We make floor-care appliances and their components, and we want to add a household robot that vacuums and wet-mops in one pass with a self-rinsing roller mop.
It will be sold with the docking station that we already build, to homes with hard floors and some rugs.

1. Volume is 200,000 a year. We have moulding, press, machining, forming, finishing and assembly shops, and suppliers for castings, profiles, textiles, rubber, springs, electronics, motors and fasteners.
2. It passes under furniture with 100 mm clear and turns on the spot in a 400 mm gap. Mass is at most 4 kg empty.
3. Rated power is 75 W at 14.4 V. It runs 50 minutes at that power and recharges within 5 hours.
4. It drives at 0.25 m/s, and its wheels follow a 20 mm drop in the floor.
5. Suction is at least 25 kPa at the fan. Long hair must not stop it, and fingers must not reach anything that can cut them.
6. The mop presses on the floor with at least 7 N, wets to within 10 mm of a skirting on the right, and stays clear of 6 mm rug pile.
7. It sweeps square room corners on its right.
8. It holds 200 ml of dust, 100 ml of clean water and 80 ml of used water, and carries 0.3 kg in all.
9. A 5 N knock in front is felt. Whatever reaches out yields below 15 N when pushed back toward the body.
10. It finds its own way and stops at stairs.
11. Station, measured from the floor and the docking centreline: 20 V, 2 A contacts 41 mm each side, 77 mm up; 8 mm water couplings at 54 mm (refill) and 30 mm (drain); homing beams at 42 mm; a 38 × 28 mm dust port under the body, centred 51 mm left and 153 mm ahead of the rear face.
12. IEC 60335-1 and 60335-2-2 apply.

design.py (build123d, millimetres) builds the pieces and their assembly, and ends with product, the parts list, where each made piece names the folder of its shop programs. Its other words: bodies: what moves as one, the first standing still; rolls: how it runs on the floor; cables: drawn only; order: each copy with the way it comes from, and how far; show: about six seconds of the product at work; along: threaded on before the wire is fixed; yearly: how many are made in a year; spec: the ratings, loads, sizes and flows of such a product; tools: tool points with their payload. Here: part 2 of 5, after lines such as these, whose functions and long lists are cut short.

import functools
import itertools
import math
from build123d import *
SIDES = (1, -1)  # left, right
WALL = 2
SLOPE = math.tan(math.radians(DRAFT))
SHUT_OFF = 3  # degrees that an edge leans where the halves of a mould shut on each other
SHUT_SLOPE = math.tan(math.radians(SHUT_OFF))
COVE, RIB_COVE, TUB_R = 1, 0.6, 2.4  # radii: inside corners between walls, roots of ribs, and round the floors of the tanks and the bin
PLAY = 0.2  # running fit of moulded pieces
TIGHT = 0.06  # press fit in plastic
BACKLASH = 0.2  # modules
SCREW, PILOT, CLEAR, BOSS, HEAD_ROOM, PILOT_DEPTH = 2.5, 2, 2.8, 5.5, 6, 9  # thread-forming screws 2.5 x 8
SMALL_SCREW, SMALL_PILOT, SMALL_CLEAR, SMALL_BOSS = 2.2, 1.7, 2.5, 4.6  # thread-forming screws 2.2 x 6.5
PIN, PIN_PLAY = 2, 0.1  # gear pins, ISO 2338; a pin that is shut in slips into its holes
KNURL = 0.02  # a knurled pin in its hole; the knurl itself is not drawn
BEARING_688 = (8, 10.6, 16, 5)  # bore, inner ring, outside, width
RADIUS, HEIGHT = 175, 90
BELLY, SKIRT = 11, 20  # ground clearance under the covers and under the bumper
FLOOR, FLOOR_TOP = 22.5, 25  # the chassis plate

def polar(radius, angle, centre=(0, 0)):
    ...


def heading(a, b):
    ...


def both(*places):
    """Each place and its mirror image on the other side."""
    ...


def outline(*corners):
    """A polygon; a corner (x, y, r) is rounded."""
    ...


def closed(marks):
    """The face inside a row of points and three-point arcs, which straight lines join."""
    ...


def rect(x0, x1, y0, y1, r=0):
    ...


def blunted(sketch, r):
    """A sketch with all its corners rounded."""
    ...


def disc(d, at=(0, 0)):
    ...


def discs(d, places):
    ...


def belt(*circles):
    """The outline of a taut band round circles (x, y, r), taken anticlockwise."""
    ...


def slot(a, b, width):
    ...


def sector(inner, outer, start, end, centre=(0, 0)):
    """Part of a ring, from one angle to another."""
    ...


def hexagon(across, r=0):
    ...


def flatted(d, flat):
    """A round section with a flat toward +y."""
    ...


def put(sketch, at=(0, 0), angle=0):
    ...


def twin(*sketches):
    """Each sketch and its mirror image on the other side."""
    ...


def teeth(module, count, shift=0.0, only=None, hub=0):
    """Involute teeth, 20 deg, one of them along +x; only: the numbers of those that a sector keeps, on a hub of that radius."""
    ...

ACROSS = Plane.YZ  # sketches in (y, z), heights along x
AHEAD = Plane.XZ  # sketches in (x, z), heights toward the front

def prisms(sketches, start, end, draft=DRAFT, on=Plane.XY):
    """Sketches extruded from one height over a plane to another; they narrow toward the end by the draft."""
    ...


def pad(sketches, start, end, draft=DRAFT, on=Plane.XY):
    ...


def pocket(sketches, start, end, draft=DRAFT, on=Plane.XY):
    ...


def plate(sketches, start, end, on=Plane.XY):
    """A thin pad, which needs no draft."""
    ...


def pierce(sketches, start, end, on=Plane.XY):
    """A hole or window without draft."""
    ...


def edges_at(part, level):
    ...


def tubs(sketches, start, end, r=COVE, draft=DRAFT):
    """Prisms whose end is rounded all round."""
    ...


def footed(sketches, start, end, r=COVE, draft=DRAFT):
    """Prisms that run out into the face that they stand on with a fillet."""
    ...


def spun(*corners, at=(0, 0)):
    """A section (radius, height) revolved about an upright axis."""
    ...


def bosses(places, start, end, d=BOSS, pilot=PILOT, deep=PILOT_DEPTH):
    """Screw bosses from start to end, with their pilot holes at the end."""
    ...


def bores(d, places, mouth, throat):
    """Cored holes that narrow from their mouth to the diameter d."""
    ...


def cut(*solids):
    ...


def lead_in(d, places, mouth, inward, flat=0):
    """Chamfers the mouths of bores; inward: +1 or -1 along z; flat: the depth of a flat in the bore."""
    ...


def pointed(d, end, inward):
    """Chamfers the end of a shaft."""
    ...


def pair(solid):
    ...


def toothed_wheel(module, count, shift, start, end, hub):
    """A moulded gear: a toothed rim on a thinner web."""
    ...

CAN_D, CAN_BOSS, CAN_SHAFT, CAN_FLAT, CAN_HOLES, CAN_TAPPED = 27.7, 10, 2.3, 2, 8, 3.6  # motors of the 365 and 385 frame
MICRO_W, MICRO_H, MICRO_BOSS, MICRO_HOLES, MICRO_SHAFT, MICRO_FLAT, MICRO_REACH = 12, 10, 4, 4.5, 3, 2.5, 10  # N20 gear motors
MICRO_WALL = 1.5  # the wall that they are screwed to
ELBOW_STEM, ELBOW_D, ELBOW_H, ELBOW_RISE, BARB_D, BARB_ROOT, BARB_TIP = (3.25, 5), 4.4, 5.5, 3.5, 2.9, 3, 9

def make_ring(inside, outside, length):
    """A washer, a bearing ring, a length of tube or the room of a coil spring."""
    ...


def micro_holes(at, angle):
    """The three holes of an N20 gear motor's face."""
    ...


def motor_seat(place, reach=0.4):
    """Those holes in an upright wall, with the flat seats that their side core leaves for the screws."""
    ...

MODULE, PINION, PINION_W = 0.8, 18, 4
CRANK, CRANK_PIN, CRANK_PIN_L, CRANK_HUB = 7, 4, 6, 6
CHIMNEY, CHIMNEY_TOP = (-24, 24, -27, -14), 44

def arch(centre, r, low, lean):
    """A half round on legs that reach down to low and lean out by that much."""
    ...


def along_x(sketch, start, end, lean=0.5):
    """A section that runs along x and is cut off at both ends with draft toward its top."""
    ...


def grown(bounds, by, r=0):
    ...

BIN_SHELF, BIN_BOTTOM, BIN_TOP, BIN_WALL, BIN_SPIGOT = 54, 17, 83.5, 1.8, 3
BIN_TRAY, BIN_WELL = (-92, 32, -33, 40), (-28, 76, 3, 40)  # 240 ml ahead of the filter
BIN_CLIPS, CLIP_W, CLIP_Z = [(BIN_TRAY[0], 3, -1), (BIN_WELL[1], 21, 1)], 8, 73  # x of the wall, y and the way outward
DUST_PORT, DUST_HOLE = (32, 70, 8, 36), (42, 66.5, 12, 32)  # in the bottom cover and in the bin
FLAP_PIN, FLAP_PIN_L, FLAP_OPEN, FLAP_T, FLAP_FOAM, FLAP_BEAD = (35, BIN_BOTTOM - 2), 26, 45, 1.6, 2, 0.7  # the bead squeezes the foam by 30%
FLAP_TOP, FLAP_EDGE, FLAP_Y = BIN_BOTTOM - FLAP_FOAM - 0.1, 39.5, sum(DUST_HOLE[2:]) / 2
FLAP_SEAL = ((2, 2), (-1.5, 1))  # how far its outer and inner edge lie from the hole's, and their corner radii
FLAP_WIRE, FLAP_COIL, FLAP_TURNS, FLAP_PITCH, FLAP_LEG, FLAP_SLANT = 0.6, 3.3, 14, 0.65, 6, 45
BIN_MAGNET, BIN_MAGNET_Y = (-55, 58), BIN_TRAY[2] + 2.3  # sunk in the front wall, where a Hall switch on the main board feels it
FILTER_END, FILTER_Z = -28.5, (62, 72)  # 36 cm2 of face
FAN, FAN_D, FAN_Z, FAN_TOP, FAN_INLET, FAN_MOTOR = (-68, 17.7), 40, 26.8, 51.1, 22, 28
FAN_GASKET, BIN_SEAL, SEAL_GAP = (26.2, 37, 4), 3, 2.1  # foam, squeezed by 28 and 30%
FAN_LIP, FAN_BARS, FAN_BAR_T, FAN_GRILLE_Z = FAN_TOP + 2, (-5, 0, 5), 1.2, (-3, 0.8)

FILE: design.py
MUFFLER, MUFFLER_X = (26, 42, 10), (-102.5, -42)
BELLOWS_FOLD, BELLOWS_Z = 4, (CHIMNEY_TOP + BIN_SHELF - BIN_SPIGOT + 0.5) / 2


def bellows_skin(by):
    rise = BELLOWS_Z - CHIMNEY_TOP
    flare = math.degrees(math.atan(BELLOWS_FOLD / rise))
    cuff, belly = grown(CHIMNEY, 1.7 + by, 4.5 + by), grown(CHIMNEY, 1.7 + BELLOWS_FOLD + by, 4.5 + BELLOWS_FOLD + by)
    return [*prisms(cuff, CHIMNEY_TOP, CHIMNEY_TOP - 4, 0), *prisms(belly, BELLOWS_Z, CHIMNEY_TOP, flare), *prisms(belly, BELLOWS_Z, BELLOWS_Z + rise, flare), *prisms(cuff, BELLOWS_Z + rise, BIN_SHELF, 0)]


def make_bellows():
    """One cuff grips the chimney and the other the bin's spigot; the thin fold between them lets the housing float."""
    with BuildPart() as bellows:
        add(bellows_skin(0.9))
        cut(*bellows_skin(0))
    return bellows.part


def bin_corners(inset):
    (x0, x1, y0, y1), (_, x2, y2, _) = BIN_TRAY, BIN_WELL
    return ((x0 + inset, y0 + inset, 6 - inset), (x1 - inset, y0 + inset, 6 - inset), (x1 - inset, y2 + inset, 3 + inset), (x2 - inset, y2 + inset, 6 - inset),
            (x2 - inset, y1 - inset, 6 - inset), (x0 + inset, y1 - inset, 6 - inset))


def bin_plan(inset=0):
    return outline(*bin_corners(inset))


def filter_plan(inset):
    """The filter's room at the tray's right end."""
    (x0, _, y0, y1), wall = BIN_TRAY, BIN_WALL + inset
    return outline((x0 + wall, y0 + wall, max(6 - wall, 1)), (FILTER_END - inset, y0 + wall), (FILTER_END - inset, y1 - wall), (x0 + wall, y1 - wall, max(6 - wall, 1)))


def clip_plan(clip, start, end, half):
    """A field at one of the lid's clips, counted outward from the bin's wall."""
    x, y, way = clip
    return rect(x + way * start, x + way * end, y - half, y + half)


def clip_span(clip):
    """The room that one of the lid's clips and its window take."""
    return prisms(clip_plan(clip, -0.7, 4, CLIP_W / 2 + 0.4), BIN_TOP + WALL, CLIP_Z - 4, SHUT_OFF)[0]


def clip_windows():
    return [prisms(clip_plan(clip, -2, 1.1, CLIP_W), BIN_TOP + WALL, CLIP_Z - 0.1)[0] & clip_span(clip) for clip in BIN_CLIPS]


def make_dust_bin():
    floor, sunk, (x, z) = BIN_SHELF + BIN_WALL, (BIN_TOP - BIN_SHELF) * SLOPE + 0.4, FLAP_PIN
    with BuildPart() as dust_bin:
        pad(bin_plan(), BIN_TOP, BIN_SHELF)
        add([well & prisms(bin_plan(), BIN_TOP, BIN_BOTTOM)[0] for well in footed(grown(BIN_WELL, -sunk, 5.3), BIN_SHELF, BIN_BOTTOM)])
        fillet(edges_at(dust_bin.part, BIN_BOTTOM), TUB_R)
        pad([clip_plan(clip, -1, 0.8, CLIP_W / 2 - 0.3) for clip in BIN_CLIPS], BIN_TOP, CLIP_Z)  # the lid's clips catch under these
        cut(*tubs(bin_plan(BIN_WALL), BIN_TOP, floor))
        cut(*tubs(grown(BIN_WELL, -sunk - BIN_WALL, 3.7), floor + COVE, BIN_BOTTOM + BIN_WALL))
        add(footed(grown(CHIMNEY, 1.6, 4.6), floor, floor + 14))  # inlet pipe, which keeps the dust in
        pad(grown(CHIMNEY, 2, 4.8), BIN_SHELF, BIN_SHELF - BIN_SPIGOT, 10)  # spigot for the bellows
        pocket(grown(CHIMNEY, 0, 3), BIN_SHELF - BIN_SPIGOT, floor + 14)
        add(footed(rect(FILTER_END, FILTER_END + BIN_WALL, BIN_TRAY[2] + 1.5, BIN_TRAY[3] - 1.5), floor, FILTER_Z[1]))  # dam round the filter
        pad(filter_plan(-0.5), floor, FILTER_Z[0])  # ledge for its seal
        cut(*tubs(grown((BIN_TRAY[0], FILTER_END + BIN_WALL, *BIN_TRAY[2:]), -2 * BIN_WALL - 0.05, 2.4), FILTER_Z[0], floor))
        plate(grown(DUST_HOLE, 1, 3), BIN_BOTTOM, BIN_BOTTOM - FLAP_BEAD)
        pierce(disc(FAN_INLET + 2, FAN), BIN_SHELF, floor)
        pierce(grown(DUST_HOLE, 0, 2), BIN_BOTTOM - FLAP_BEAD, BIN_BOTTOM + BIN_WALL)
        for way in SIDES:
            pad(rect(x - 2.3, x + 2.3, FLAP_Y + way * 7.4, FLAP_Y + way * 9.8), BIN_BOTTOM, z - 2.2)  # lug for the flap's pin
        pierce(disc(PIN - KNURL, FLAP_PIN), -DUST_PORT[2], -DUST_PORT[3], AHEAD)
        pierce(disc(MAGNET_D + 0.05, BIN_MAGNET), -BIN_MAGNET_Y, -BIN_TRAY[2], AHEAD)
    return dust_bin.part


def make_emptying_flap():
    """A stiff door: its spring shuts it, and the station's suction opens it until its heels meet the bin."""
    (x, z), low = FLAP_PIN, FLAP_TOP - FLAP_T
    heel = (BIN_BOTTOM - z) / math.sin(math.radians(FLAP_OPEN))
    ear = outline((x - heel, z), (x - 1.4, z + 1.4), (x, z + 1.95), (x + 1.9, z + 1.4), (FLAP_EDGE, FLAP_TOP), (FLAP_EDGE + 2, FLAP_TOP), (FLAP_EDGE + 2, low), (x + 2, low), (x, z - 2), (x - 1.9, z - 1.4))
    with BuildPart() as flap:
        plate(rect(FLAP_EDGE, DUST_PORT[1] - 1, FLAP_Y - FLAP_PIN_L / 2, FLAP_Y + FLAP_PIN_L / 2, 1), low, FLAP_TOP)
        for way in SIDES:
            plate(ear, -FLAP_Y - way * (FLAP_PIN_L / 2 - 3), -FLAP_Y - way * FLAP_PIN_L / 2, AHEAD)
        pierce(disc(PIN + PLAY, FLAP_PIN), -DUST_PORT[2], -DUST_PORT[3], AHEAD)
    return flap.part


def make_flap_seal():
    with BuildPart() as seal:
        plate(grown(DUST_HOLE, *FLAP_SEAL[0]) - grown(DUST_HOLE, *FLAP_SEAL[1]), 0, FLAP_FOAM)
    return seal.part


def flap_legs():
    """The tips of the spring's legs."""
    r = FLAP_COIL / 2
    return (-FLAP_LEG, r, 0), (*polar(FLAP_LEG, -FLAP_SLANT, polar(r, 90 - FLAP_SLANT)), -FLAP_PITCH * (FLAP_TURNS + FLAP_SLANT / 360))


def make_flap_spring():
    r, end = FLAP_COIL / 2, flap_legs()[1][2]
    with BuildPart() as spring:
        plate(disc(FLAP_COIL + FLAP_WIRE + 0.04) - disc(FLAP_COIL - FLAP_WIRE - 0.04), FLAP_WIRE / 2 + 0.02, end - FLAP_WIRE / 2 - 0.02)
        plate(disc(FLAP_WIRE, (r, 0)), 0, -FLAP_LEG, ACROSS)
        add(prisms(disc(FLAP_WIRE, (r, end)), 0, FLAP_LEG, 0, ACROSS)[0].rotate(Axis.Z, -FLAP_SLANT))
    return spring.part


def make_bin_lid():
    with BuildPart() as lid:
        plate(bin_plan() + [clip_plan(clip, -1, 2.6, CLIP_W / 2 + 2) for clip in BIN_CLIPS], BIN_TOP, BIN_TOP + WALL)
        pad(bin_plan(BIN_WALL + SEAL_GAP), BIN_TOP, BIN_TOP - BIN_SEAL)  # spigot for the seal
        cut(*tubs(bin_plan(BIN_WALL + SEAL_GAP + 1.3), BIN_TOP - BIN_SEAL, BIN_TOP, RIB_COVE))
        pad([rect(x - 0.8, x + 0.8, y - 2, y + 2) for x in (BIN_TRAY[0] + 5, FILTER_END - 1.6) for y in (-15, 22)], BIN_TOP, FILTER_Z[1])  # posts that hold the filter down
        for x, y, way in BIN_CLIPS:
            section = ((1, BIN_TOP), (2.6, BIN_TOP), (2.3, CLIP_Z - 4), (1.2, CLIP_Z - 4), (0.1, CLIP_Z - 1), (0.1, CLIP_Z - 0.1), (0.9, CLIP_Z - 0.1))
            add(prisms(outline(*[(x + way * a, b) for a, b in section]), -y - CLIP_W, -y + CLIP_W, 0, AHEAD)[0] & clip_span((x, y, way)))
        cut(*clip_windows())
        for y in (2, 24):  # finger wells
            add(footed(rect(-17, 17, y - 7.5, y + 7.5, 5), BIN_TOP, BIN_TOP - 8, draft=5))
            fillet(edges_at(lid.part, BIN_TOP - 8), TUB_R)
            cut(*tubs(rect(-15.5, 15.5, y - 6, y + 6, 3.5), BIN_TOP + WALL, BIN_TOP - 6.2, draft=5))
    return lid.part


def make_bin_seal():
    with BuildPart() as seal:
        plate(bin_plan(BIN_WALL + SEAL_GAP - BIN_SEAL) - bin_plan(BIN_WALL + SEAL_GAP), 0, BIN_SEAL)
    return seal.part


def make_filter():
    (low, high), x0, x1, pleats = FILTER_Z, BIN_TRAY[0] + BIN_WALL + 1, FILTER_END - 1, 24
    folds = [(x0 + (x1 - x0) * k / pleats, (low + high) / 2 + 3.5 * (-1) ** k) for k in range(pleats + 1)]
    with BuildPart() as cartridge:
        plate(outline(*[(x, z - 1) for x, z in folds], *[(x, z + 1) for x, z in folds[::-1]]), -BIN_TRAY[2], -BIN_TRAY[3], AHEAD)
        add(prisms(filter_plan(1), low, high, 0), mode=Mode.INTERSECT)
        plate(filter_plan(0.3) - filter_plan(2.3), low, high)
        plate([rect(x - 1.6, x + 1.6, y - 3, y + 3) for x in (BIN_TRAY[0] + 4.6, FILTER_END - 2.2) for y in (-15, 22)], high - 1, high)  # pads for the lid's posts
        plate(rect(FILTER_END - 2, FILTER_END - 0.6, -3, 9), high, high + 6)  # grip
    return cartridge.part


def make_fan():
    r, inlet = FAN_D / 2, FAN_INLET / 2
    with BuildPart() as fan:
        add(spun((0, BELLY + 4), (FAN_MOTOR / 2, BELLY + 4), (FAN_MOTOR / 2, FAN_Z), (r, FAN_Z), (r, FAN_TOP, 1.2), (inlet + 2, FAN_TOP), (inlet + 2, FAN_LIP), (inlet, FAN_LIP),
                 (inlet, FAN_TOP - 4), (r - 2, FAN_TOP - 7), (r - 2, FAN_Z + 7), (2.05, FAN_Z + 7), (2.05, FAN_Z), (0, FAN_Z)))
        pierce([sector(r - 3, r + 1, a - 22, a + 22) for a in range(0, 360, 60)], FAN_Z + 8, FAN_Z + 15)  # outlets
    return fan.part


def make_impeller():
    with BuildPart() as impeller:
        add(spun((0, FAN_Z + 0.1), (2, FAN_Z + 0.1), (2, FAN_Z + 7.5), (15, FAN_Z + 7.5), (15, FAN_Z + 9), (4, FAN_Z + 12), (2, FAN_Z + 18), (0, FAN_Z + 18)))
        plate([slot(polar(5.5, a), polar(14, a + 35), 0.9) for a in range(0, 360, 40)], FAN_Z + 8, FAN_Z + 16)
    return impeller.part


def make_fan_grille():
    """Pressed into the fan's inlet; it keeps fingers from the impeller when the bin is out."""
    low, top = FAN_GRILLE_Z
    slots = disc(FAN_INLET - 2.6) - [rect(x - FAN_BAR_T / 2, x + FAN_BAR_T / 2, -FAN_INLET, FAN_INLET) for x in FAN_BARS]
    with BuildPart() as grille:
        pad(disc(FAN_INLET + 2 * TIGHT), 0, low)
        pointed(FAN_INLET + TIGHT, low, 1)
        plate(disc(FAN_INLET + 1.4), 0, top)
        pocket([blunted(face, RIB_COVE) for face in slots.faces()], low, top)
    return grille.part


def make_fan_mount():
    r = FAN_D / 2
    with BuildPart() as mount:
        add(spun((FAN_MOTOR / 2 + 1, FLOOR_TOP), (r + 1.5, FLOOR_TOP, COVE), (r + 1.6, FAN_Z + 6), (r - 0.1, FAN_Z + 6), (r - 0.1, FAN_Z), (FAN_MOTOR / 2 + 1, FAN_Z)))
    return mount.part


def make_muffler():
    """Stands in the fan's bay, on each side of the fan."""
    with BuildPart() as foam:
        plate(rect(-MUFFLER[0] / 2, MUFFLER[0] / 2, -MUFFLER[1] / 2, MUFFLER[1] / 2, 1), 0, MUFFLER[2])
    return foam.part


def make_fan_gasket():
    return make_ring(*FAN_GASKET)

# ---------------------------------------------------------------- side brush: the arm is drawn from its pivot along +x
SIDE_PIVOT, SIDE_ARM, SIDE_OUT, SIDE_SWING, SIDE_LIFT = (-89, -129), 46, 186, 60, 10
SIDE_HEAD = (SIDE_ARM, 0)
SIDE_LOBE = polar(30, -55)  # place of the spin motor
HEAD_D, HEAD_Z, ARM_Z, ARM_SEAM, ARM_ROOF, ARM_CROWN, CAP_D = 35, 15, 22, 24.5, 34.4, 36, 20
IDLER, SPINDLE_GEAR, SWING_GEAR = 30, 20, 27  # teeth
GEAR_Z, SPIN_FACE = 26, 34
SIDE_ROD, SIDE_HEX, SIDE_SLEEVE, SPINDLE_D, SPINDLE_HEX = 3, 8, 12.4, 7, 5.4
COLLAR_Z, COLLAR_D, COLLAR_T, SWING_GEAR_Z, SWING_FACE = 40.2, 25, 2.2, 52.5, 49.5
CLUTCH_R, CLUTCH_LEAF, CLUTCH_DEPTH, CLUTCH_NOTCHES, CLUTCH_SEAT = 8.1, 1.6, 0.7, 9, 0.9
STOP_RIB, STOP_WAY = 3.6, heading(SIDE_PIVOT, (0, 0))  # the rib on the lidar deck that ends the swing
SWING_WAY = -45
SWING_MOTOR = polar(MODULE * (PINION + SWING_GEAR) / 2, SWING_WAY, SIDE_PIVOT)
SIDE_CRANK = (SIDE_PIVOT[1], COLLAR_Z - CRANK_PIN / 2 + CRANK)
SIDE_UP = math.degrees(math.acos(1 - SIDE_LIFT / CRANK))
SIDE_PARK = 56  # at this angle of the brush, a gap between two tufts faces the main brush
SIDE_LIFT_FACE = SIDE_PIVOT[0] + COLLAR_D / 2 + 0.3 + MICRO_REACH
SIDE_FRAME_SCREWS = [(-63.5, -116), (-55, -118)]
SIDE_ARM_SCREWS = [(11.5, -7), (26, 8.8)]
BUFFER_ANGLE = 50
HUB_D, HUB_Z, TUFT_ANGLE, TUFT_REACH = 31, 9, 209, 66
SPINDLE_END, SMALL_WASHER = 11.7, (3.2, 7, 0.5)


def idler_place():
    a, b, c = MODULE * (IDLER + SPINDLE_GEAR) / 2, MODULE * (IDLER + PINION) / 2, math.dist(SIDE_HEAD, SIDE_LOBE)
    return polar(a, heading(SIDE_HEAD, SIDE_LOBE) - math.degrees(math.acos((a * a + c * c - b * b) / (2 * a * c))), SIDE_HEAD)


def on_arm(point, swing=0):
    """Where a point of the arm lies in the robot."""
    return polar(math.hypot(*point), SIDE_OUT - swing + heading((0, 0), point), SIDE_PIVOT)


def side_outline(inset=0):
    return belt((0, 0, 8.8 - inset), (*SIDE_LOBE, 10.8 - inset), (*SIDE_HEAD, HEAD_D / 2 - inset))


def make_side_arm():
    """The arm's upper shell, with the sleeve that slides on the swing hub."""
    seat = put(rect(-MICRO_W / 2 - 0.3, MICRO_W / 2 + 0.3, -MICRO_H / 2 - 0.3, MICRO_H / 2 + 0.3), SIDE_LOBE)
    ceiling = ARM_ROOF - 0.4
    with BuildPart() as arm:
        pad(side_outline(), ARM_SEAM, ARM_CROWN, 4)
        chamfer(arm.edges().group_by(Axis.Z)[-1], 1.5)
        cut(*tubs(side_outline(1.7), ARM_SEAM, ceiling, draft=4))
        pad(disc(SIDE_SLEEVE), ARM_CROWN, COLLAR_Z)
        pad(disc(SIDE_SLEEVE - 0.6), COLLAR_Z, COLLAR_Z + COLLAR_T)
        pad(disc(SIDE_SLEEVE), ARM_ROOF, ARM_SEAM - 0.9)
        plate(put(rect(-7.6, 7.6, -6.6, 6.6), SIDE_LOBE) & side_outline(1.9), ARM_ROOF, SPIN_FACE - MICRO_WALL)
        add(footed([disc(5, idler_place()), disc(8, SIDE_HEAD)], ceiling, GEAR_Z + PINION_W + PLAY))
        add(footed(discs(SMALL_BOSS + 0.2, SIDE_ARM_SCREWS), ceiling, ARM_SEAM - 0.9))
        pocket(discs(SMALL_PILOT + 0.08, SIDE_ARM_SCREWS), ARM_SEAM - 0.9, ARM_SEAM + 6.1)
        pocket(hexagon(SIDE_HEX + 0.15, COVE + 0.2), COLLAR_Z + COLLAR_T, ARM_SEAM - 0.9)
        pierce(seat, ARM_CROWN, SPIN_FACE)
        pierce(micro_holes(SIDE_LOBE, 0), SPIN_FACE, SPIN_FACE - MICRO_WALL)
        pocket([disc(PIN + 0.1, idler_place()), disc(4 + PLAY, SIDE_HEAD)], GEAR_Z + PINION_W + PLAY, ARM_ROOF - 0.2)
        pierce(disc(CAP_D + PLAY, SIDE_HEAD), ARM_CROWN, ARM_CROWN - 0.5)
    return arm.part


def make_side_arm_floor():
    floor = ARM_SEAM - 0.9
    with BuildPart() as shell:
        plate(side_outline(), ARM_SEAM, ARM_Z)
        pad(disc(HEAD_D - 0.4, SIDE_HEAD), ARM_Z, HEAD_Z, 1)
        pierce(side_outline(1.7), ARM_SEAM, floor)
        cut(*tubs(disc(HEAD_D - 4.4, SIDE_HEAD), floor, HEAD_Z + 1.6, draft=1))
        add(footed(disc(SPINDLE_D + 4, SIDE_HEAD), HEAD_Z + 1.6, GEAR_Z - PLAY))
        pad(put(rect(-16, 0, -2.2, 2.2, 1), SIDE_HEAD, heading(idler_place(), SIDE_HEAD)) - disc(HEAD_D - 5, SIDE_HEAD), HEAD_Z + 1.6, floor)
        pad(disc(5, idler_place()), floor, GEAR_Z - PLAY)
        bores(SPINDLE_D + 0.1, [SIDE_HEAD], GEAR_Z, HEAD_Z)
        bores(PIN + PIN_PLAY / 2, [idler_place()], GEAR_Z, ARM_Z + 1)
        pierce([hexagon(SIDE_HEX + 0.3), *discs(SMALL_CLEAR, SIDE_ARM_SCREWS)], ARM_Z, floor)
    return shell.part


def make_arm_cap():
    with BuildPart() as cap:
        Cylinder(CAP_D / 2, 0.5, align=(Align.CENTER, Align.CENTER, Align.MIN))
    return cap.part


def make_arm_buffer():
    """A soft strip on the head, where it meets the wall."""
    with BuildPart() as buffer:
        plate(sector(HEAD_D / 2 - 0.3, HEAD_D / 2 + 0.9, -42, 42), 0, 4.5)
        pierce([sector(HEAD_D / 2 + 0.6, HEAD_D, a - 1.2, a + 1.2) for a in range(-36, 37, 6)], 0, 4.5)
    return buffer.part


def make_idler():
    with BuildPart() as gear:
        toothed_wheel(MODULE, IDLER, 0, 0, PINION_W, 6)
        pierce(disc(PIN + PLAY), 0, PINION_W)
    return gear.part


def make_spindle():
    with BuildPart() as gear:
        plate(teeth(MODULE, SPINDLE_GEAR), GEAR_Z, GEAR_Z + PINION_W)
        pad(disc(4), GEAR_Z + PINION_W, ARM_ROOF - 0.9)
        pad(disc(SPINDLE_D + 0.1), GEAR_Z, HEAD_Z - 0.3)
        pad(hexagon(SPINDLE_HEX), HEAD_Z - 0.3, SPINDLE_END)
        pocket(disc(SMALL_PILOT + 0.15), SPINDLE_END, GEAR_Z + 2)
    return gear.part


def clutch_tooth(angle, more=0):
    """Its flanks rise at 55 degrees."""
    foot, tip = CLUTCH_R - 0.3, CLUTCH_R + CLUTCH_DEPTH + more
    return put(outline((foot, -0.95 - 1.7 * more), (tip, -0.25 - more), (tip, 0.25 + more), (foot, 0.95 + 1.7 * more)), angle=angle)


def stop_rib(angle, at=(0, 0)):
    return slot(at, polar(12, angle, at), STOP_RIB)


def make_swing_hub():
    """A hexagon post that turns the arm and lets it rise. Its three leaves slip in the gear at 0.2 N m, so that the arm yields to an obstacle."""
    top, rib = SWING_GEAR_Z + PINION_W, STOP_WAY - SIDE_OUT
    spokes = [rib - 30 + 120 * k for k in range(3)]
    leaves = [sector(4, CLUTCH_R, a - 15, a + 15) + sector(CLUTCH_R - CLUTCH_LEAF, CLUTCH_R, a, a + 98) + clutch_tooth(a + 90) for a in spokes]
    with BuildPart() as hub:
        plate(disc(9.6) + leaves, SWING_GEAR_Z, top)
        plate([sector(CLUTCH_R - 1, CLUTCH_R + 1.4, a - 14, a + 14) for a in spokes], SWING_GEAR_Z, SWING_GEAR_Z + CLUTCH_SEAT)  # seats of the gear
        plate([sector(3.8, CLUTCH_R, a - 15, a + 15) - stop_rib(rib) - stop_rib(rib + SIDE_SWING) for a in spokes[:2]], top, top + 2.5)  # stops
        pad(hexagon(SIDE_HEX, COVE + 0.2), SWING_GEAR_Z, ARM_Z)
        bores(SIDE_ROD + 0.1, [(0, 0)], ARM_Z, SWING_GEAR_Z - 14)
        bores(SIDE_ROD + 0.1, [(0, 0)], top, SWING_GEAR_Z - 14)
    return hub.part


def make_swing_gear():
    with BuildPart() as gear:
        plate(teeth(MODULE, SWING_GEAR), 0, PINION_W - CLUTCH_SEAT)
        pierce(disc(2 * CLUTCH_R + PLAY) + [clutch_tooth(360 * k / CLUTCH_NOTCHES, 0.05) for k in range(CLUTCH_NOTCHES)], 0, PINION_W)
    return gear.part


def make_lift_collar():
    return make_ring(SIDE_SLEEVE - 0.55, COLLAR_D, COLLAR_T)


def swing_tower():
    """Cuts two corners off the swing motor's tower, at a slant."""
    return prisms(put(outline((-6.8, -8.6), (1.8, -8.6), (10, -0.4), (10, 11.4), (0, 11.4), (-6.8, 4.6)), SWING_MOTOR, SWING_WAY), FLOOR_TOP - 1, SWING_FACE + MICRO_WALL, SHUT_OFF)[0]


def swing_motor_room():
    return prisms(put(rect(-12, MICRO_H / 2 + 0.5, -12, MICRO_W / 2 + 0.5), SWING_MOTOR, SWING_WAY), FLOOR_TOP - 1, SWING_FACE)


def make_side_frame():
    """Carries the motors that swing and lift the arm."""
    wall = SIDE_LIFT_FACE - MICRO_WALL
    with BuildPart() as frame:
        plate(outline((-71.5, -135), (-68, -144.5), (-63, -139.5), (-63, -125), (-51, -122), (-51, -112, 3), (-67, -112, 3), (-69.5, -122)), FLOOR_TOP, FLOOR_TOP + WALL)
        add(prisms(put(rect(-5, 7.4, -6.8, 8.4), SWING_MOTOR, SWING_WAY), FLOOR_TOP, SWING_FACE + MICRO_WALL)[0] & swing_tower())
        pad(rect(wall - 0.2, SIDE_LIFT_FACE + 0.2, -139.5, -122), FLOOR_TOP + WALL, SIDE_CRANK[1] + 7)
        cut(*swing_motor_room())
        pierce(micro_holes(SWING_MOTOR, SWING_WAY + 90), SWING_FACE, SWING_FACE + MICRO_WALL)
        cut(*motor_seat(MICRO_MOTORS["side lift"]))
        pierce(discs(CLEAR, SIDE_FRAME_SCREWS), FLOOR_TOP, FLOOR_TOP + WALL)
    return frame.part


SLEEVE_LINE = ((10, 12), (16, 11), (22, 6.6), (30, 4))  # radius and height of a tuft's sleeve


def tuft_solid():
    section = closed([((25, 6.4), (44, 2.4), (TUFT_REACH + 3, 1.9)), ((TUFT_REACH + 3, 0.2), (44, 0.6), (25, 4.6))])
    plan = closed([((23.5, 11), (44, 9.6), (TUFT_REACH - 1, 5.5)), ((TUFT_REACH - 1, 14.5), (44, 14.8), (23.5, 13.8))])
    return revolve(section.moved(AHEAD.location), Axis.Z, 60, mode=Mode.PRIVATE) & prisms(plan, 0, 10, 0)[0]


def make_tuft():
    with BuildPart() as tuft:
        add(tuft_solid())
    return tuft.part


def make_side_brush():
    """The hub with the three rubber sleeves that hold the tufts."""
    top = HEAD_Z - 0.5
    with BuildPart() as hub:
        skin = spun(*[(r, z - 2) for r, z in SLEEVE_LINE], *[(r, z + 2) for r, z in SLEEVE_LINE[::-1]])
        add([skin & s for s in prisms([put(outline((4, 7.5), (26.5, 10), (26.5, 14.8), (4, 13)), angle=120 * k) for k in range(3)], 0, top, 0)])
        add(spun((0, HUB_Z), (HUB_D / 2 - 2, HUB_Z, 2), (HUB_D / 2, top - 1.5), (HUB_D / 2, top), (0, top)))
        pierce(disc(HUB_D - 9) - disc(12), top, HUB_Z + 2.5)
        pierce(hexagon(SPINDLE_HEX), top, SPINDLE_END)
        pierce(disc(SMALL_WASHER[1] + 0.3), HUB_Z, SPINDLE_END)  # the washer is clamped on the spindle's end
        cut(*[tuft_solid().rotate(Axis.Z, 120 * k) for k in range(3)])
    return hub.part


# ---------------------------------------------------------------- roller mop
MOP, MOP_D, MOP_ENDS, MOP_SLIDE, MOP_LIFT = (77, 25), 50, (-131, 129), 44, 12
MOP_TUBE, MOP_BORE, PILE_SEAM = 40, 37, 0.5  # the seam in degrees
MOP_BAY = (43, 113)

HOOD_R, HOOD_ENDS, HOOD_RIM, HOOD_FLANGE = 28.5, (-131.5, 129), 14, 23.4
HOOD_TOP = MOP[1] + HOOD_R + WALL
SHIELD_R, SHIELD_T, SHIELD_ARC, SHIELD_TURN, SHIELD_GEAR, SHIELD_HUB = 26, 1.5, (122, 215), 100, 74, 36.6
SHIELD_WAY, SHIELD_STOP = 120, 11.1  # angles of its motor and its stop
SHIELD_MOTOR, SHIELD_FACE = polar(MODULE * (SHIELD_GEAR + PINION) / 2, SHIELD_WAY, MOP), 124
MOP_PLATES = (-134.3, 134)  # inner faces of the end cap and of the motor sleeve's plate
MOP_MOTOR_FACE, MOP_MOTOR_D, MOP_MOTOR_L, MOP_SHAFT, MOP_FLAT, MOP_HOLES = 66, 28, 65, 6, 5.5, 11
MOP_SEAL = (MOP_SHAFT, 10, 3)
END_SCREW, END_CATCH, END_TAB, CATCH_D, CATCH_H = (124, MOP[0]), (-116.5, MOP[0]), 61, 3.6, 0.7  # the end cap pulls off its catch at about 25 N
NOZZLES, NOZZLE_PITCH, SPRAY_Y, SPRAY_Z, SPRAY_TOP, SPRAY_INLET = 12, 21, 88.5, 54.7, 58.7, (41, 56.8, 97)  # the inlet's x, z and the y of its tip
GUTTER, GUTTER_Z, GUTTER_PINS, GUTTER_LEDGE, DRAIN = (-123, 123, 99.3, 112), 7, both((117.5, 106.9)), 10.5, (-20, 107)
DRAIN_D, DRAIN_Z = 4.2, (GUTTER_Z + 2.7, 32, 38)  # foot, throat and mouth of the drain pipe
STRAINER, STRAINER_Z, STRAINER_T, STRAINER_SLOT, STRAINER_HOLE = (-121.2, 121.2, 100.75, 110.25), 11.2, 0.3, 0.6, 4.5
SCRAPER, SCRAPER_T, SCRAPER_SLOT, SCRAPER_SCREWS = (-122, 122, 100.2, 112), 0.5, 2.4, [(x, 108) for x in (-108, 10, 108)]  # it squeezes the pile by a third
HOOP, HOOP_GAP, HOOD_TICKS, TICK_PITCH = (25.1, 29), 44, 12, 19.5  # the shield's hoop is open 44 degrees each side of the floor
GUIDES, GUIDE_PIN, GUIDE_Z, GUIDE_L, GUIDE_PLAY, GUIDE_SLOT = [(-52, 52.4), (76, 101.6)], 4, 44.5, 26, 0.25, 0.7  # the second runs in a slot toward the first
MOP_SPRINGS, MOP_SPRING_D = [(-59, MOP[0]), (58, MOP[0])], 8  # they offset the roller motor's weight, so that the hood hangs level on its hook
CARRIAGE, CARRIAGE_Z, CARRIAGE_TOP = (-64, 88), 81, 83
CARRIAGE_RIBS, RIB_Z = ((64.3, 66.1), (85.2, 86.7)), 74.5  # from y to y; they carry the lift motor's wall, and a driver passes between them to its screws
KEEL, KEEL_Z = (-36, 34), 68.7  # from x to x, the front rib is as deep as that wall
RODS, ROD_D, ROD_ENDS = [(60, 77), (94, 77)], 6, (-112, 92)
MOP_CRANK, MOP_LIFT_FACE, MOP_FLOAT = (MOP[0], 72.7), 24, 2  # with the crank down, the hood floats and its springs press the roller on the floor
HOOK_Z, HOOK_X = MOP_CRANK[1] - CRANK + CRANK_PIN / 2 + MOP_FLOAT, MOP_LIFT_FACE - MICRO_REACH - 0.5
CRANK_TAKE_UP = math.degrees(math.acos(1 - MOP_FLOAT / CRANK))  # from the crank's lowest place to the hook
MOP_UP = 180 - CRANK_TAKE_UP
SKIDS = (-100, 100)
RACK_Y, RACK_TEETH, SLIDE_FACE = 111.2, range(-3, 21), 73.3
SLIDE_MOTOR = (0, RACK_Y + MODULE * PINION / 2)
RACK_LUGS, RACK_FRONT, RACK_WEB = (28, 49), 89.3, 100  # the rack pushes the carriage out through a spring, so that a knock drives the mop back in
YIELD_SPRING, YIELD_SPRING_D, YIELD_WIRE = (CARRIAGE[0] + 3, RACK_LUGS[0]), 7.8, 0.7
LONG_PLAY = 0.6  # along the roller, the far holes of the long pieces are slots that reach this much further each way
HOSE, HOSE_BEND, SPRAY_BORE, NOZZLE = 4, 12.5, 1.4, 0.6  # silicone hose 4 x 2.5


def nozzle_places():
    return [(NOZZLE_PITCH * (k - (NOZZLES - 1) / 2) - 1, SPRAY_Y) for k in range(NOZZLES)]


def lengthwise(places):
    """The two centres of a slot at each place."""
    return [((x - LONG_PLAY, y), (x + LONG_PLAY, y)) for x, y in places]


def lifting_hook(reach, ahead=0):
    """The hook's block, from its tip so far back and ahead; it widens toward the hood."""
    return prisms(rect(HOOK_X - reach, HOOK_X - PLAY + ahead, MOP[0] - 8.8, MOP[0] + 3.8), HOOK_Z + 1.8, MOP[1] + 20, -SHUT_OFF)[0]


def hood_room():
    """The room inside the hood, under its lifting hook, and the window that clears the crank."""
    return [along_x(arch(MOP, HOOD_R, HOOD_RIM - 1, 0.15), HOOD_ENDS[0] - 3.5, HOOD_ENDS[1] + 3.5, 3),
            *[lifting_hook(CRANK_PIN_L + 0.6, ahead) & prisms(disc(2 * RADIUS), 0, top, 0)[0] for ahead, top in ((0, HOOK_Z), (4, HOOD_TOP + 0.5))]]


def gutter_hook(section):
    """A section (outward from the gutter's end, height) on each side, between the leaning edges of the hooks that hold the gutter."""
    edges = prisms(rect(0, RADIUS, GUTTER[3] - 4.2, GUTTER[3] + (MOP[1] - HOOD_FLANGE) * SHUT_SLOPE), MOP[1], GUTTER_Z, SHUT_OFF)[0]
    return pair(prisms(outline(*[(GUTTER[1] + a, z) for a, z in section]), 0, -RADIUS, 0, AHEAD)[0] & edges)


def gutter_windows():
    """The room over each of those hooks."""
    top, low = MOP[1], GUTTER_LEDGE - 0.1
    return gutter_hook(((0.15 - (top - low) * SHUT_SLOPE, top), (1.2, top), (1.05, low), (0.15, low)))


def make_mop_hood():
    y, z = MOP
    r = HOOD_R + WALL
    with BuildPart() as hood:
        add(prisms(arch(MOP, r, z - 1, 0), *HOOD_ENDS, 0, ACROSS)[0] & prisms(rect(*HOOD_ENDS, y - r - 1, y + r + 1), z, HOOD_TOP + 1)[0])
        pad(rect(*HOOD_ENDS, y - r, y), z, HOOD_RIM)  # front leg
        for end in (z - 2, z + 4):
            pad([rect(x - 1.2, x + 1.2, MOP_BAY[0] + 0.35, y - r + 1) for x in SKIDS], z, end)  # skids pass the roller's drag to the bay's wall
        plate(rect(GUTTER[0] - 2.6, GUTTER[1] + 2.6, y, GUTTER[3]), HOOD_FLANGE, z)
        fillet(hood.edges().sort_by_distance((0, y + r, z))[0], COVE)
        hook = ((1, HOOD_FLANGE), (2.5, HOOD_FLANGE), (2.2, GUTTER_Z), (1.2, GUTTER_Z), (0.15, GUTTER_LEDGE - 0.9), (0.15, GUTTER_LEDGE - 0.1), (1, GUTTER_LEDGE - 0.1))
        add(gutter_hook(hook))  # a finger bends these aside, and the gutter comes off
        pad(twin(rect(GUTTER[1] + 1.1, GUTTER[1] + 2.45, GUTTER[3] - 6, GUTTER[3] - 2)), HOOD_FLANGE, GUTTER_Z + 0.5)
        cut(*gutter_windows())
        pad(discs(2.3, GUTTER_PINS), HOOD_FLANGE, GUTTER_Z + 8)
        pad(discs(SMALL_BOSS, SCRAPER_SCREWS), z, z + 6.5)
        pad(discs(8, GUIDES), z + 8, GUIDE_Z + 5)
        pad(disc(6.6, DRAIN), z, DRAIN_Z[2])
        pad(discs(MOP_SPRING_D + 2, MOP_SPRINGS), HOOD_TOP - 3, HOOD_TOP + 0.1)
        pad(discs(MOP_SPRING_D - 2, MOP_SPRINGS), HOOD_TOP, HOOD_TOP + 1.6)
        bosses([END_SCREW], HOOD_TOP - 3, END_TAB, SMALL_BOSS + 1, SMALL_PILOT, 6)
        pad(disc(CATCH_D + 0.8, END_CATCH), HOOD_TOP - 3, END_TAB - 0.15)
        pad(disc(CATCH_D - 0.05, END_CATCH), END_TAB - 0.15, END_TAB + CATCH_H, 30)
        add(lifting_hook(CRANK_PIN_L + 3.2))
        pad(rect(SHIELD_FACE - 0.2, SHIELD_FACE + MICRO_WALL + 0.2, SHIELD_MOTOR[0] - 7, SHIELD_MOTOR[0] + 7.5), z + 12, SHIELD_MOTOR[1] + 5.5)
        cut(*hood_room())
        pierce(discs(GUIDE_PIN - KNURL, GUIDES), GUIDE_Z + 5, GUIDE_Z)
        pad(disc(DRAIN_D + 0.4, DRAIN), DRAIN_Z[1] + 1, DRAIN_Z[0])  # the pipe that dips into the gutter
        pierce(disc(2.2, DRAIN), *DRAIN_Z[:2])
        pierce(disc(ELBOW_STEM[0] - TIGHT, DRAIN), *DRAIN_Z[1:])
        nozzles = nozzle_places()
        bores(3.4, [nozzles.pop(NOZZLES // 2)], HOOD_TOP, HOOD_TOP - 6)  # a middle nozzle locates the spray bar
        pocket([slot(a, b, 3.4 + 12 * SLOPE) for a, b in lengthwise(nozzles)], HOOD_TOP, HOOD_TOP - 6)
        pocket(discs(SMALL_PILOT + 0.08, SCRAPER_SCREWS), HOOD_FLANGE, z + 5.3)
        pierce([rect(x - 0.6, x + 0.6, y - r, y - HOOD_R) for x in (TICK_PITCH * (k - (HOOD_TICKS - 1) / 2) for k in range(HOOD_TICKS))], HOOD_RIM, HOOD_RIM + 0.8)
        cut(*motor_seat(MICRO_MOTORS["shield"]))
    return hood.part


def spray_plan(inset=0):
    (x0, y), (x1, _) = nozzle_places()[0], nozzle_places()[-1]
    return slot((x0, y), (x1, y), 8 - 2 * inset)


def make_spray_bar():
    x, z, tip = SPRAY_INLET
    with BuildPart() as bar:
        plate(spray_plan(), SPRAY_TOP, SPRAY_Z)
        pad(discs(3.4, nozzle_places()), SPRAY_Z, SPRAY_Z - 3)
        add(spun((0, 3), (BARB_D / 2 + 0.1, 3), (BARB_D / 2 + 0.1, tip - SPRAY_Y - 2), (BARB_D / 2 + 0.35, tip - SPRAY_Y - 2), (BARB_D / 2, tip - SPRAY_Y), (0, tip - SPRAY_Y))
            .moved(Plane((x, SPRAY_Y, z), z_dir=(0, 1, 0)).location))  # barb for the hose
        cut(*tubs(spray_plan(1.4), SPRAY_TOP, SPRAY_Z + 1.2, RIB_COVE))
        pierce(disc(SPRAY_BORE, (x, z)), -SPRAY_Y, -tip, AHEAD)
        bores(SPRAY_BORE, nozzle_places(), SPRAY_Z + 1.2, SPRAY_Z - 1.5)
        pierce(discs(NOZZLE, nozzle_places()), SPRAY_Z - 1.5, SPRAY_Z - 3)  # narrow enough to share the water evenly
    return bar.part


def make_spray_lid():
    with BuildPart() as lid:
        plate(spray_plan(), SPRAY_TOP, SPRAY_TOP + 1.3)
        plate(spray_plan(1.5) - spray_plan(2.6), SPRAY_TOP, SPRAY_TOP - 0.8)
    return lid.part


def make_gutter():
    """Clips on under the scraper, and comes off with its strainer to be rinsed."""
    top, front, floor = HOOD_FLANGE - SCRAPER_T, GUTTER_Z + 6, GUTTER_Z + 1.5
    x0, x1, y0, y1 = GUTTER
    with BuildPart() as gutter:
        pad(rect(*GUTTER, 1), front, GUTTER_Z)
        pad(rect(x0, x1, y0 + 3.5, y1, 1), front, top)
        plate(twin(rect(x1 - 1, x1 + 0.8, y1 - 5, y1 - 0.6)), front, GUTTER_LEDGE)  # ledges for the hood's hooks
        cut(*tubs(rect(x0 + 1.5, x1 - 1.5, y0 + 1.2, y1 - 1.5, 1), top + 1, floor, RIB_COVE))
        pad(discs(STRAINER_HOLE + 0.1, GUTTER_PINS), floor, front + 6)
        pocket(discs(2.5, GUTTER_PINS), front + 6, front + 1)
        plate([rect(x - 0.6, x + 0.6, y, y + 2.5) for x in (-112, -56, 0, 56, 112) for y in (y0 + 1, y1 - 3.8)], floor, STRAINER_Z)  # ribs under the strainer
    return gutter.part


def strainer_slots():
    return [((x - 8, y), (x + 8, y)) for x in (-102, -82, -62, -42, 2, 22, 42, 62, 82, 102) for y in (103, 105.5, 108)]


def make_strainer():
    with BuildPart() as strainer:
        plate(rect(*STRAINER, 1), 0, STRAINER_T)
        pierce([*discs(STRAINER_HOLE, GUTTER_PINS), disc(DRAIN_D + 0.2, DRAIN), *[slot(a, b, STRAINER_SLOT) for a, b in strainer_slots()]], 0, STRAINER_T)
    return strainer.part


def scraper_slots():
    """Ends and width of the slots for the water, and of those for the outer screws and the pins; the middle screw locates the scraper."""
    drains = [((x - 9, SCRAPER[2] + 3.6), (x + 9, SCRAPER[2] + 3.6), SCRAPER_SLOT) for x in (-105, -82, -59, -36, -4, 24, 51, 78, 105)]
    return drains + [(a, b, SMALL_CLEAR) for a, b in lengthwise(SCRAPER_SCREWS[::2] + GUTTER_PINS)]


def make_scraper():
    with BuildPart() as scraper:
        plate(rect(*SCRAPER, 1), 0, SCRAPER_T)
        pierce([disc(SMALL_CLEAR, SCRAPER_SCREWS[1]), disc(DRAIN_D + 0.8, DRAIN), *[slot(*sizes) for sizes in scraper_slots()]], 0, SCRAPER_T)
    return scraper.part


def end_plate(face, way, hole, lip_arc, rear):
    """An end plate of the hood, with a lip over the arch and a tab with a hole (x, diameter)."""
    y, z = MOP
    r, hood_end = HOOD_R + WALL + 0.3, HOOD_ENDS[way > 0]
    side = (disc(2 * r + 2.8, MOP) + rect(y - 5.5, y + 5.5, z, END_TAB + 1.9, 1)) & outline((y - r - 2, 5, 12), (rear, 5, 12), (rear, z + 45), (y - r - 2, z + 45))
    plate(side, face, face + way * WALL)
    pad(sector(r, r + 1.4, *lip_arc, MOP) - rect(y - 3.3, y + 3.3, z, END_TAB), face, hood_end - way * 1.5)
    pad(rect(y - 5, y + 5, END_TAB - 0.06, END_TAB + 1.78), face, hole[0] - way * 3.5)
    pierce(disc(hole[1], (y, hole[0])), 1 - END_TAB, -3 - END_TAB, AHEAD)


def make_motor_sleeve():
    """The left end plate, with the closed sleeve that keeps the gear motor dry inside the roller."""
    face, nose = MOP_PLATES[1], MOP_MOTOR_FACE - 2.5
    with BuildPart() as sleeve:
        end_plate(face, 1, (END_SCREW[0], SMALL_CLEAR), (35, 100), MOP[0] + 26.5)
        add(footed(disc(MOP_BORE - 0.3, MOP), face, face - 13))  # journal of the shield and the roller
        pad(disc(MOP_MOTOR_D + 5.6, MOP), face - 13, nose)
        pad(disc(13.4, MOP), nose, nose - 2.5)
        pad(sector(SHIELD_R - 2, SHIELD_R + 0.5, SHIELD_ARC[1] + 3 + SHIELD_TURN - 360, SHIELD_STOP, MOP), face, face - PINION_W)  # ends the shield's turn both ways
        bores(MOP_MOTOR_D + 0.3, [MOP], face + WALL, MOP_MOTOR_FACE)
        bores(10, [MOP], MOP_MOTOR_FACE, nose - 2.5)
        lead_in(MOP_MOTOR_D + 1.7, [MOP], face + WALL, -1)
        pierce(discs(3.3, [polar(MOP_HOLES, a, MOP) for a in (0, 180)]), nose, MOP_MOTOR_FACE)
    return sleeve.part


def make_motor_cap():
    r = MOP_MOTOR_D / 2 + 0.15 + (MOP_PLATES[1] + WALL - MOP_MOTOR_FACE) * SLOPE
    with BuildPart() as cap:
        add(spun((r - 1.3, -3), (r + 0.1, -3), (r + 0.3, 0), (r + 1, 0), (r + 0.4, 7, 2.5), (0, 7), (0, 5.4), (r - 1.5, 5.4, 1)))
        pierce(disc(2.6, (-6, 0)), 5.4, 7)  # seals and grips the lead
    return cap.part


def make_end_cap():
    """Pulls off by hand, through the gate in the side wall, and frees the roller."""
    bore, ring, outside, width = BEARING_688
    (y, z), face, inner, r = MOP, MOP_PLATES[0], MOP_ENDS[0] - 1, HOOD_R + WALL
    tongues = [rect(y - r - 1, y - HOOD_R - 0.2, HOOD_RIM - 1.7, HOOD_RIM - 0.1), rect(y + HOOP[1] + 0.3, y + r + 1.3, z - 1.7, z - 0.1)]
    with BuildPart() as cap:
        end_plate(face, -1, (END_CATCH[0], CATCH_D), (2, 180), MOP[0] + 33)
        plate(rect(y - r - 1.2, y - 20, HOOD_RIM - 2, z - 1), face, face - WALL)
        pad(tongues, face, HOOD_ENDS[0] + 2.5)  # reach under the hood's rims
        pad(disc(38, MOP), face - WALL, face - 4.7, 30)
        plate(disc(2 * HOOP[0] - 0.3, MOP) & rect(0, 200, 5.5, 60), face, inner)  # journal of the shield's hoop
        pierce(disc(2 * HOOP[0] - 3.5, MOP) & rect(0, 200, 7.1, 60) - disc(outside + 4, MOP), inner, face)
        cut(*tubs(disc(SHIELD_HUB - 4, MOP) - disc(outside + 4, MOP), face, face - 2.7))
        bores(outside - TIGHT, [MOP], inner, inner - width)  # seat for a 688 bearing
        lead_in(outside, [MOP], inner, -1)
        pierce(disc(ring + 2, MOP), inner - width, inner - width - 0.4)
        pierce(disc(22, MOP) - disc(20, MOP), face - 4.7, face - 4.3)
    return cap.part


def make_mop_motor():
    with BuildPart() as motor:
        add(spun((0, -MOP_MOTOR_L - 3), (11, -MOP_MOTOR_L - 3), (11, -MOP_MOTOR_L), (CAN_D / 2, -MOP_MOTOR_L), (CAN_D / 2, -27), (MOP_MOTOR_D / 2, -27), (MOP_MOTOR_D / 2, 0), (4.95, 0), (4.95, 2), (0, 2)))
        pierce([disc(MOP_SHAFT + 0.04), *discs(3, both((MOP_HOLES, 0)))], 2, -6)
    return motor.part


def make_mop_shaft():
    with BuildPart() as shaft:
        plate(disc(MOP_SHAFT), -5.9, 8)
        plate(flatted(MOP_SHAFT, MOP_FLAT), 8, 20)
        pointed(MOP_SHAFT, 20, -1)
    return shaft.part


def make_roller_tube():
    return make_ring(MOP_BORE, MOP_TUBE, MOP_ENDS[1] - MOP_ENDS[0])


def make_roller_pile():
    with BuildPart() as pile:
        plate(sector(MOP_TUBE / 2 + 0.02, MOP_D / 2, 90 + PILE_SEAM - 360, 90), 0, MOP_ENDS[1] - MOP_ENDS[0])
    return pile.part


def roller_cup(length):
    pad(disc(MOP_BORE - PLAY), 0, length)
    cut(*tubs(disc(MOP_BORE - 3.6), length, WALL))


def make_drive_plug():
    with BuildPart() as plug:
        roller_cup(12)
        add(footed(disc(MOP_SHAFT + 5), WALL, 14))
        add(footed([put(rect(4.5, MOP_BORE / 2 - 1.2, -0.7, 0.7), angle=90 * k) for k in range(4)], WALL, 10, RIB_COVE))
        pocket(flatted(MOP_SHAFT + 0.2, MOP_FLAT + 0.2), 0, 12.2)  # slides onto the motor's 6 mm flatted shaft
        lead_in(MOP_SHAFT + 1.4, [(0, 0)], 0, 1, 1.1)
    return plug.part


def make_idle_plug():
    bore, ring, _, width = BEARING_688
    with BuildPart() as plug:
        roller_cup(10)
        plate(disc(ring - 0.4), 0, -1)
        pad(disc(bore - 0.04), -1, -0.7 - width)  # slips out of the bearing when the roller is changed
        pointed(bore - 0.2, -0.7 - width, 1)
        pocket(disc(4), WALL, -4)
    return plug.part


def shield_section(more=0):
    return sector(SHIELD_R - more, SHIELD_R + SHIELD_T + more, SHIELD_ARC[0] - 2 * more, SHIELD_ARC[1] + 2 * more)


def make_mop_shield():
    with BuildPart() as shield:
        plate(shield_section(), MOP_PLATES[0] + PLAY, MOP_PLATES[1] - PLAY)
    return shield.part


def make_shield_gear():
    with BuildPart() as gear:
        hub = teeth(MODULE, SHIELD_GEAR, only=range(3, 27), hub=SHIELD_HUB / 2 + 3)
        plate(hub + sector(SHIELD_HUB / 2 + 1, SHIELD_R + 2.5, SHIELD_ARC[0] - 3, SHIELD_ARC[1] + 3), 0, PINION_W)
        pocket([disc(SHIELD_HUB + 0.6), shield_section(0.01)], 0, PINION_W)
        lead_in(SHIELD_HUB + 0.6, [(0, 0)], PINION_W, -1)  # clears the fillet at the journal's root
    return gear.part


def make_shield_ring():
    """An open hoop that stays on the shield while the roller is drawn out through it."""
    with BuildPart() as ring:
        plate(sector(*HOOP, HOOP_GAP - 90, 270 - HOOP_GAP), 0, 2.1)
        pierce(shield_section(-0.02), 0, 2.1)
    return ring.part


def rod_sketches(d):
    return [disc(d, at) for at in RODS]


def make_mop_rack():
    """Slides on the rear rod; the toes of its lugs reach under the carriage and keep it level."""
    pitch, flank, root = math.pi * MODULE, math.tan(math.radians(20)) * MODULE, RACK_Y - 1.25 * MODULE
    half, (y, z), under = pitch / 4 - BACKLASH * MODULE / 4, RODS[1], CARRIAGE_Z - 0.15
    flanks = [(SLIDE_MOTOR[0] + pitch * k + a, b) for k in RACK_TEETH for a, b in
              ((-half - 1.25 * flank, root), (flank - half, RACK_Y + MODULE), (half - flank, RACK_Y + MODULE), (half + 1.25 * flank, root))]
    start, end = flanks[0][0], RACK_LUGS[1] + 3
    with BuildPart() as rack:
        plate(outline((start, RACK_WEB), (RACK_LUGS[0], RACK_WEB), (RACK_LUGS[0], RACK_FRONT), (end, RACK_FRONT), (end, root - 1), (start, root - 1)), under, CARRIAGE_TOP)
        plate(outline(*flanks, (flanks[-1][0], root - 2.5), (start, root - 2.5)), CARRIAGE_TOP - 3.6, CARRIAGE_TOP)
        pad([rect(x, x + 3, RACK_FRONT - 2, y + 4.5) for x in RACK_LUGS], under, z - 4.4)
        pierce(disc(ROD_D + PLAY, RODS[1]), RACK_LUGS[0], end, ACROSS)
    return rack.part


def make_mop_carriage():
    """Slides on the rods; the hood rises and falls under it on two pins."""
    (x0, x1), foot, rear = CARRIAGE, GUIDE_Z + 5 + MOP_LIFT, RACK_Y - 4
    notch, stop, way = RACK_LUGS[0] - MOP_SLIDE - 0.5, RACK_LUGS[1] + 3, heading(*GUIDES)
    wall, (front_rib, rear_rib) = (MOP_LIFT_FACE - MICRO_WALL - 0.1, MOP_LIFT_FACE + 0.1), (sum(rib) / 2 for rib in CARRIAGE_RIBS)
    oblong = lambda width: slot(polar(GUIDE_SLOT, way, GUIDES[1]), polar(-GUIDE_SLOT, way, GUIDES[1]), width)
    with BuildPart() as carriage:
        plate(outline((x0, 48, 2), (x1, 48, 2), (x1, rear, 2), (stop, rear), (stop, RACK_FRONT - 0.3), (notch, RACK_FRONT - 0.3), (notch, RACK_WEB - 0.3), (x0, RACK_WEB - 0.3)), CARRIAGE_Z, CARRIAGE_TOP)
        pad([rect(x, x + 3, y - 4.5, y + 4.5) for x in (x0, x1 - 3) for y, _ in RODS], CARRIAGE_Z, RODS[0][1] - 4.4)
        add(footed([rect(x0 + 1, x1 - 1, *rib) for rib in CARRIAGE_RIBS], CARRIAGE_Z, RIB_Z, RIB_COVE))
        pad(rect(*KEEL, *CARRIAGE_RIBS[0]), CARRIAGE_Z, KEEL_Z)
        pad([disc(8, GUIDES[0]), oblong(8)], CARRIAGE_Z, foot + 0.5)
        pad(discs(MOP_SPRING_D - 2, MOP_SPRINGS), CARRIAGE_Z, CARRIAGE_Z - 1.5)
        add(footed(rect(*wall, front_rib, rear_rib), CARRIAGE_Z, RIB_Z, RIB_COVE))
        pad(rect(*wall, front_rib, MOP[0] + 7), CARRIAGE_Z, KEEL_Z)
        mouth = GUIDE_PIN + GUIDE_PLAY + 2 * (CARRIAGE_TOP - foot) * SLOPE
        pocket([disc(mouth, GUIDES[0]), oblong(mouth)], CARRIAGE_TOP, foot)
        pierce(rect(HOOK_X - 11, HOOK_X + 4, MOP[0] - 10, MOP[0] + 5, 1), CARRIAGE_Z, CARRIAGE_TOP)
        pad(rect(HOOK_X + 0.3, HOOK_X + 4.5, MOP[0] + 2.6, MOP[0] + 6), CARRIAGE_TOP, CARRIAGE_Z - 3)  # stops the crank at its top
        cut(*motor_seat(MICRO_MOTORS["mop lift"]))
        for x in (x0, x1 - 3):
            pierce(rod_sketches(ROD_D + PLAY), x, x + 3, ACROSS)
    return carriage.part


def make_yield_spring():
    return make_ring(YIELD_SPRING_D - 2 * YIELD_WIRE, YIELD_SPRING_D, YIELD_SPRING[1] - YIELD_SPRING[0])


# ---------------------------------------------------------------- water: tanks and pumps
TANK_X, TANK_Y, TANK_R, TANK_TOP, TANK_WALL = (21, 107), 116, 169, 68.5, 2  # the clean tank holds 115 ml
TANK_SCREW, TANK_PORTS, TANK_SOCKET, FLOAT_AT = (14, 157), [(36, 138.5), (34, 152)], TANK_TOP + 3.5, (62, 133)
USED_X, USED_Y, USED_R, USED_Z, USED_WALL = (-107, -23), (117, 160), 164, (31, 83.5), 1.8  # the used water tank holds 90 ml, and lifts out under the rear lid
USED_PORTS, USED_WAYS, PIPE_TOP, PORT_SLEEVE = [(-33, 140), (-52, 145)], (43, 35), 77, (3, 5, 4)  # inlet and outlet; the sleeves are squeezed by 20%
BUNG, BUNG_D, USED_WELLS, LEVEL_SENSOR = (-46, 129), 16, (-66, -83), (-46, -28, 62, 74)
TANK_MAGNET, TANK_SENSOR, TANK_SENSOR_Z = (-48, 128), (-6, 6, -3.5, 3.5), (FLOOR_TOP - 0.8, FLOOR_TOP + 3.2)  # a Hall switch in the floor feels the used water tank's magnet
VENTS_AT, VENT_D, MEMBRANE = [(90, 125), (-66, 142)], 3, (8, 0.2)  # ePTFE patches let air pass and keep water in
PUMPS, PUMP_D, PUMP_TOP, PUMP_PORTS = both((10, 138.5)), 15, 57.5, 4
VALVES, VALVE_D, VALVE_L = (54, 30), 8, 8  # heights of the refill and drain valves in the dock plate


def tank_plan(inset=0):
    return blunted(rect(TANK_X[0] + inset, TANK_X[1] - inset, TANK_Y + inset, RADIUS) & disc(2 * (TANK_R - inset)), 3 - inset * 0.5)


def used_plan(inset=0):
    return blunted(rect(USED_X[0] + inset, USED_X[1] - inset, USED_Y[0] + inset, USED_Y[1] - inset) & disc(2 * (USED_R - inset)), 3 - inset * 0.5)


def make_clean_tank():
    with BuildPart() as tank:
        add(tubs(tank_plan(), TANK_TOP, FLOOR_TOP, TUB_R))
        cut(*tubs(tank_plan(TANK_WALL), TANK_TOP, FLOOR_TOP + TANK_WALL))
    return tank.part


def make_clean_tank_lid():
    top, throat = TANK_TOP + TANK_WALL, TANK_SOCKET - ELBOW_STEM[1] - 0.5
    with BuildPart() as lid:
        plate(tank_plan() + slot(TANK_SCREW, (TANK_X[0] + 3, TANK_SCREW[1]), 9), TANK_TOP, top)
        plate(tank_plan(TANK_WALL + 0.1) - tank_plan(TANK_WALL + 1.3), TANK_TOP, TANK_TOP - 1.5)
        plate(discs(6.6, TANK_PORTS), top, TANK_SOCKET)  # sockets of the elbows
        pad(disc(6.6, TANK_PORTS[1]), TANK_TOP, throat)
        pad(disc(7, TANK_PORTS[0]), TANK_TOP, FLOOR_TOP + 4)  # dip tube
        bores(ELBOW_STEM[0] - TIGHT, TANK_PORTS[:1], FLOOR_TOP + 4, throat)
        pierce(discs(ELBOW_STEM[0] - TIGHT, TANK_PORTS), throat, TANK_SOCKET)
        pierce([disc(CLEAR, TANK_SCREW), disc(VENT_D, VENTS_AT[0]), disc(8.1, FLOAT_AT)], TANK_TOP, top)
    return lid.part


def make_used_water_tank():
    """Both ports are standpipes, so that nothing runs out when it is lifted off its elbows."""
    low, top = USED_Z
    with BuildPart() as tank:
        add(tubs(used_plan(), top, low, TUB_R))
        cut(*tubs(used_plan(USED_WALL), top, low + USED_WALL))
        add(footed(discs(7.8, USED_PORTS), low + USED_WALL, PIPE_TOP))
        add(footed(disc(MAGNET_D + 2 * USED_WALL, TANK_MAGNET), low + USED_WALL, low + MAGNET_T + USED_WALL, RIB_COVE))
        pierce(disc(MAGNET_D + 0.05, TANK_MAGNET), low, low + MAGNET_T)
        pocket(discs(PORT_SLEEVE[1] - 0.15, USED_PORTS), low, PIPE_TOP)
        lead_in(PORT_SLEEVE[1], USED_PORTS, low, 1)
    return tank.part


def make_used_water_lid():
    """Its bell stands over the outlet's pipe, so that the station sucks the tank dry."""
    low, under = USED_Z
    top = under + USED_WALL
    with BuildPart() as lid:
        plate(used_plan(), under, top)
        plate(used_plan(USED_WALL + 0.1) - used_plan(USED_WALL + 1.3), under, under - 1.5)
        pad(disc(13.4, USED_PORTS[1]), under, low + USED_WALL + 1.5)
        pocket(disc(10, USED_PORTS[1]), low + USED_WALL + 1.5, under)
        for x in USED_WELLS:  # finger wells
            pad(rect(x - 7.5, x + 7.5, USED_Y[0] + 4.5, USED_Y[0] + 17, 4), under, under - 7, 5)
            pocket(rect(x - 6, x + 6, USED_Y[0] + 6, USED_Y[0] + 15.5, 2.5), top, under - 5.4, 5)
        pierce([disc(BUNG_D, BUNG), disc(VENT_D, VENTS_AT[1])], under, top)
    return lid.part


def make_bung():
    """Shuts the opening through which the used water tank is tipped out and rinsed."""
    r = BUNG_D / 2
    with BuildPart() as bung:
        add(spun((0, 1.4), (r + 1.5, 1.4), (r + 1.5, 0), (r + 0.25, 0), (r + 0.2, -2.6), (r - 0.6, -4), (r - 1.5, -4), (r - 1.6, 0), (0, 0)))
        plate(rect(0, r + 8, -3, 3, 2), 0, 1.4)  # tab
    return bung.part


def make_membrane():
    with BuildPart() as patch:
        plate(disc(MEMBRANE[0]), 0, MEMBRANE[1])
    return patch.part


def make_float_switch():
    """One float says full, the other empty."""
    with BuildPart() as switch:
        add(spun((0, -42), (3.8, -42), (3.8, -33), (1.5, -33), (1.5, -14), (3.8, -14), (3.8, -5), (1.5, -5), (1.5, -3), (4, -3), (4, 0), (6, 0), (6, 2), (0, 2)))
    return switch.part


def make_level_sensor():
    """Feels the used water through the tank's wall."""
    x0, x1, z0, z1 = LEVEL_SENSOR
    with BuildPart() as sensor:
        plate(rect(x0, x1, 0, z1 - z0, 1), 0, -1.4, AHEAD)
    return sensor.part


def make_tank_sensor():
    with BuildPart() as sensor:
        plate(rect(*TANK_SENSOR, 1), *TANK_SENSOR_Z)
    return sensor.part


def make_pump():
    with BuildPart() as pump:
        add(spun((0, FLOOR_TOP + 1.2), (PUMP_D / 2, FLOOR_TOP + 1.2), (PUMP_D / 2, PUMP_TOP - 14), (PUMP_D / 2 + 1, PUMP_TOP - 14), (PUMP_D / 2 + 1, PUMP_TOP, 1), (0, PUMP_TOP)))
        plate([disc(BARB_D, at) - disc(1.8, at) for at in both((PUMP_PORTS, 0))], PUMP_TOP, PUMP_TOP + 5)
    return pump.part


def make_pump_cradle():
    r = PUMP_D / 2
    with BuildPart() as cradle:
        add(spun((r - 3, FLOOR_TOP), (r + 1.2, FLOOR_TOP, COVE), (r + 1.3, FLOOR_TOP + 14), (r - 0.1, FLOOR_TOP + 14), (r - 0.1, FLOOR_TOP + 1.2), (r - 3, FLOOR_TOP + 1.2)))
    return cradle.part
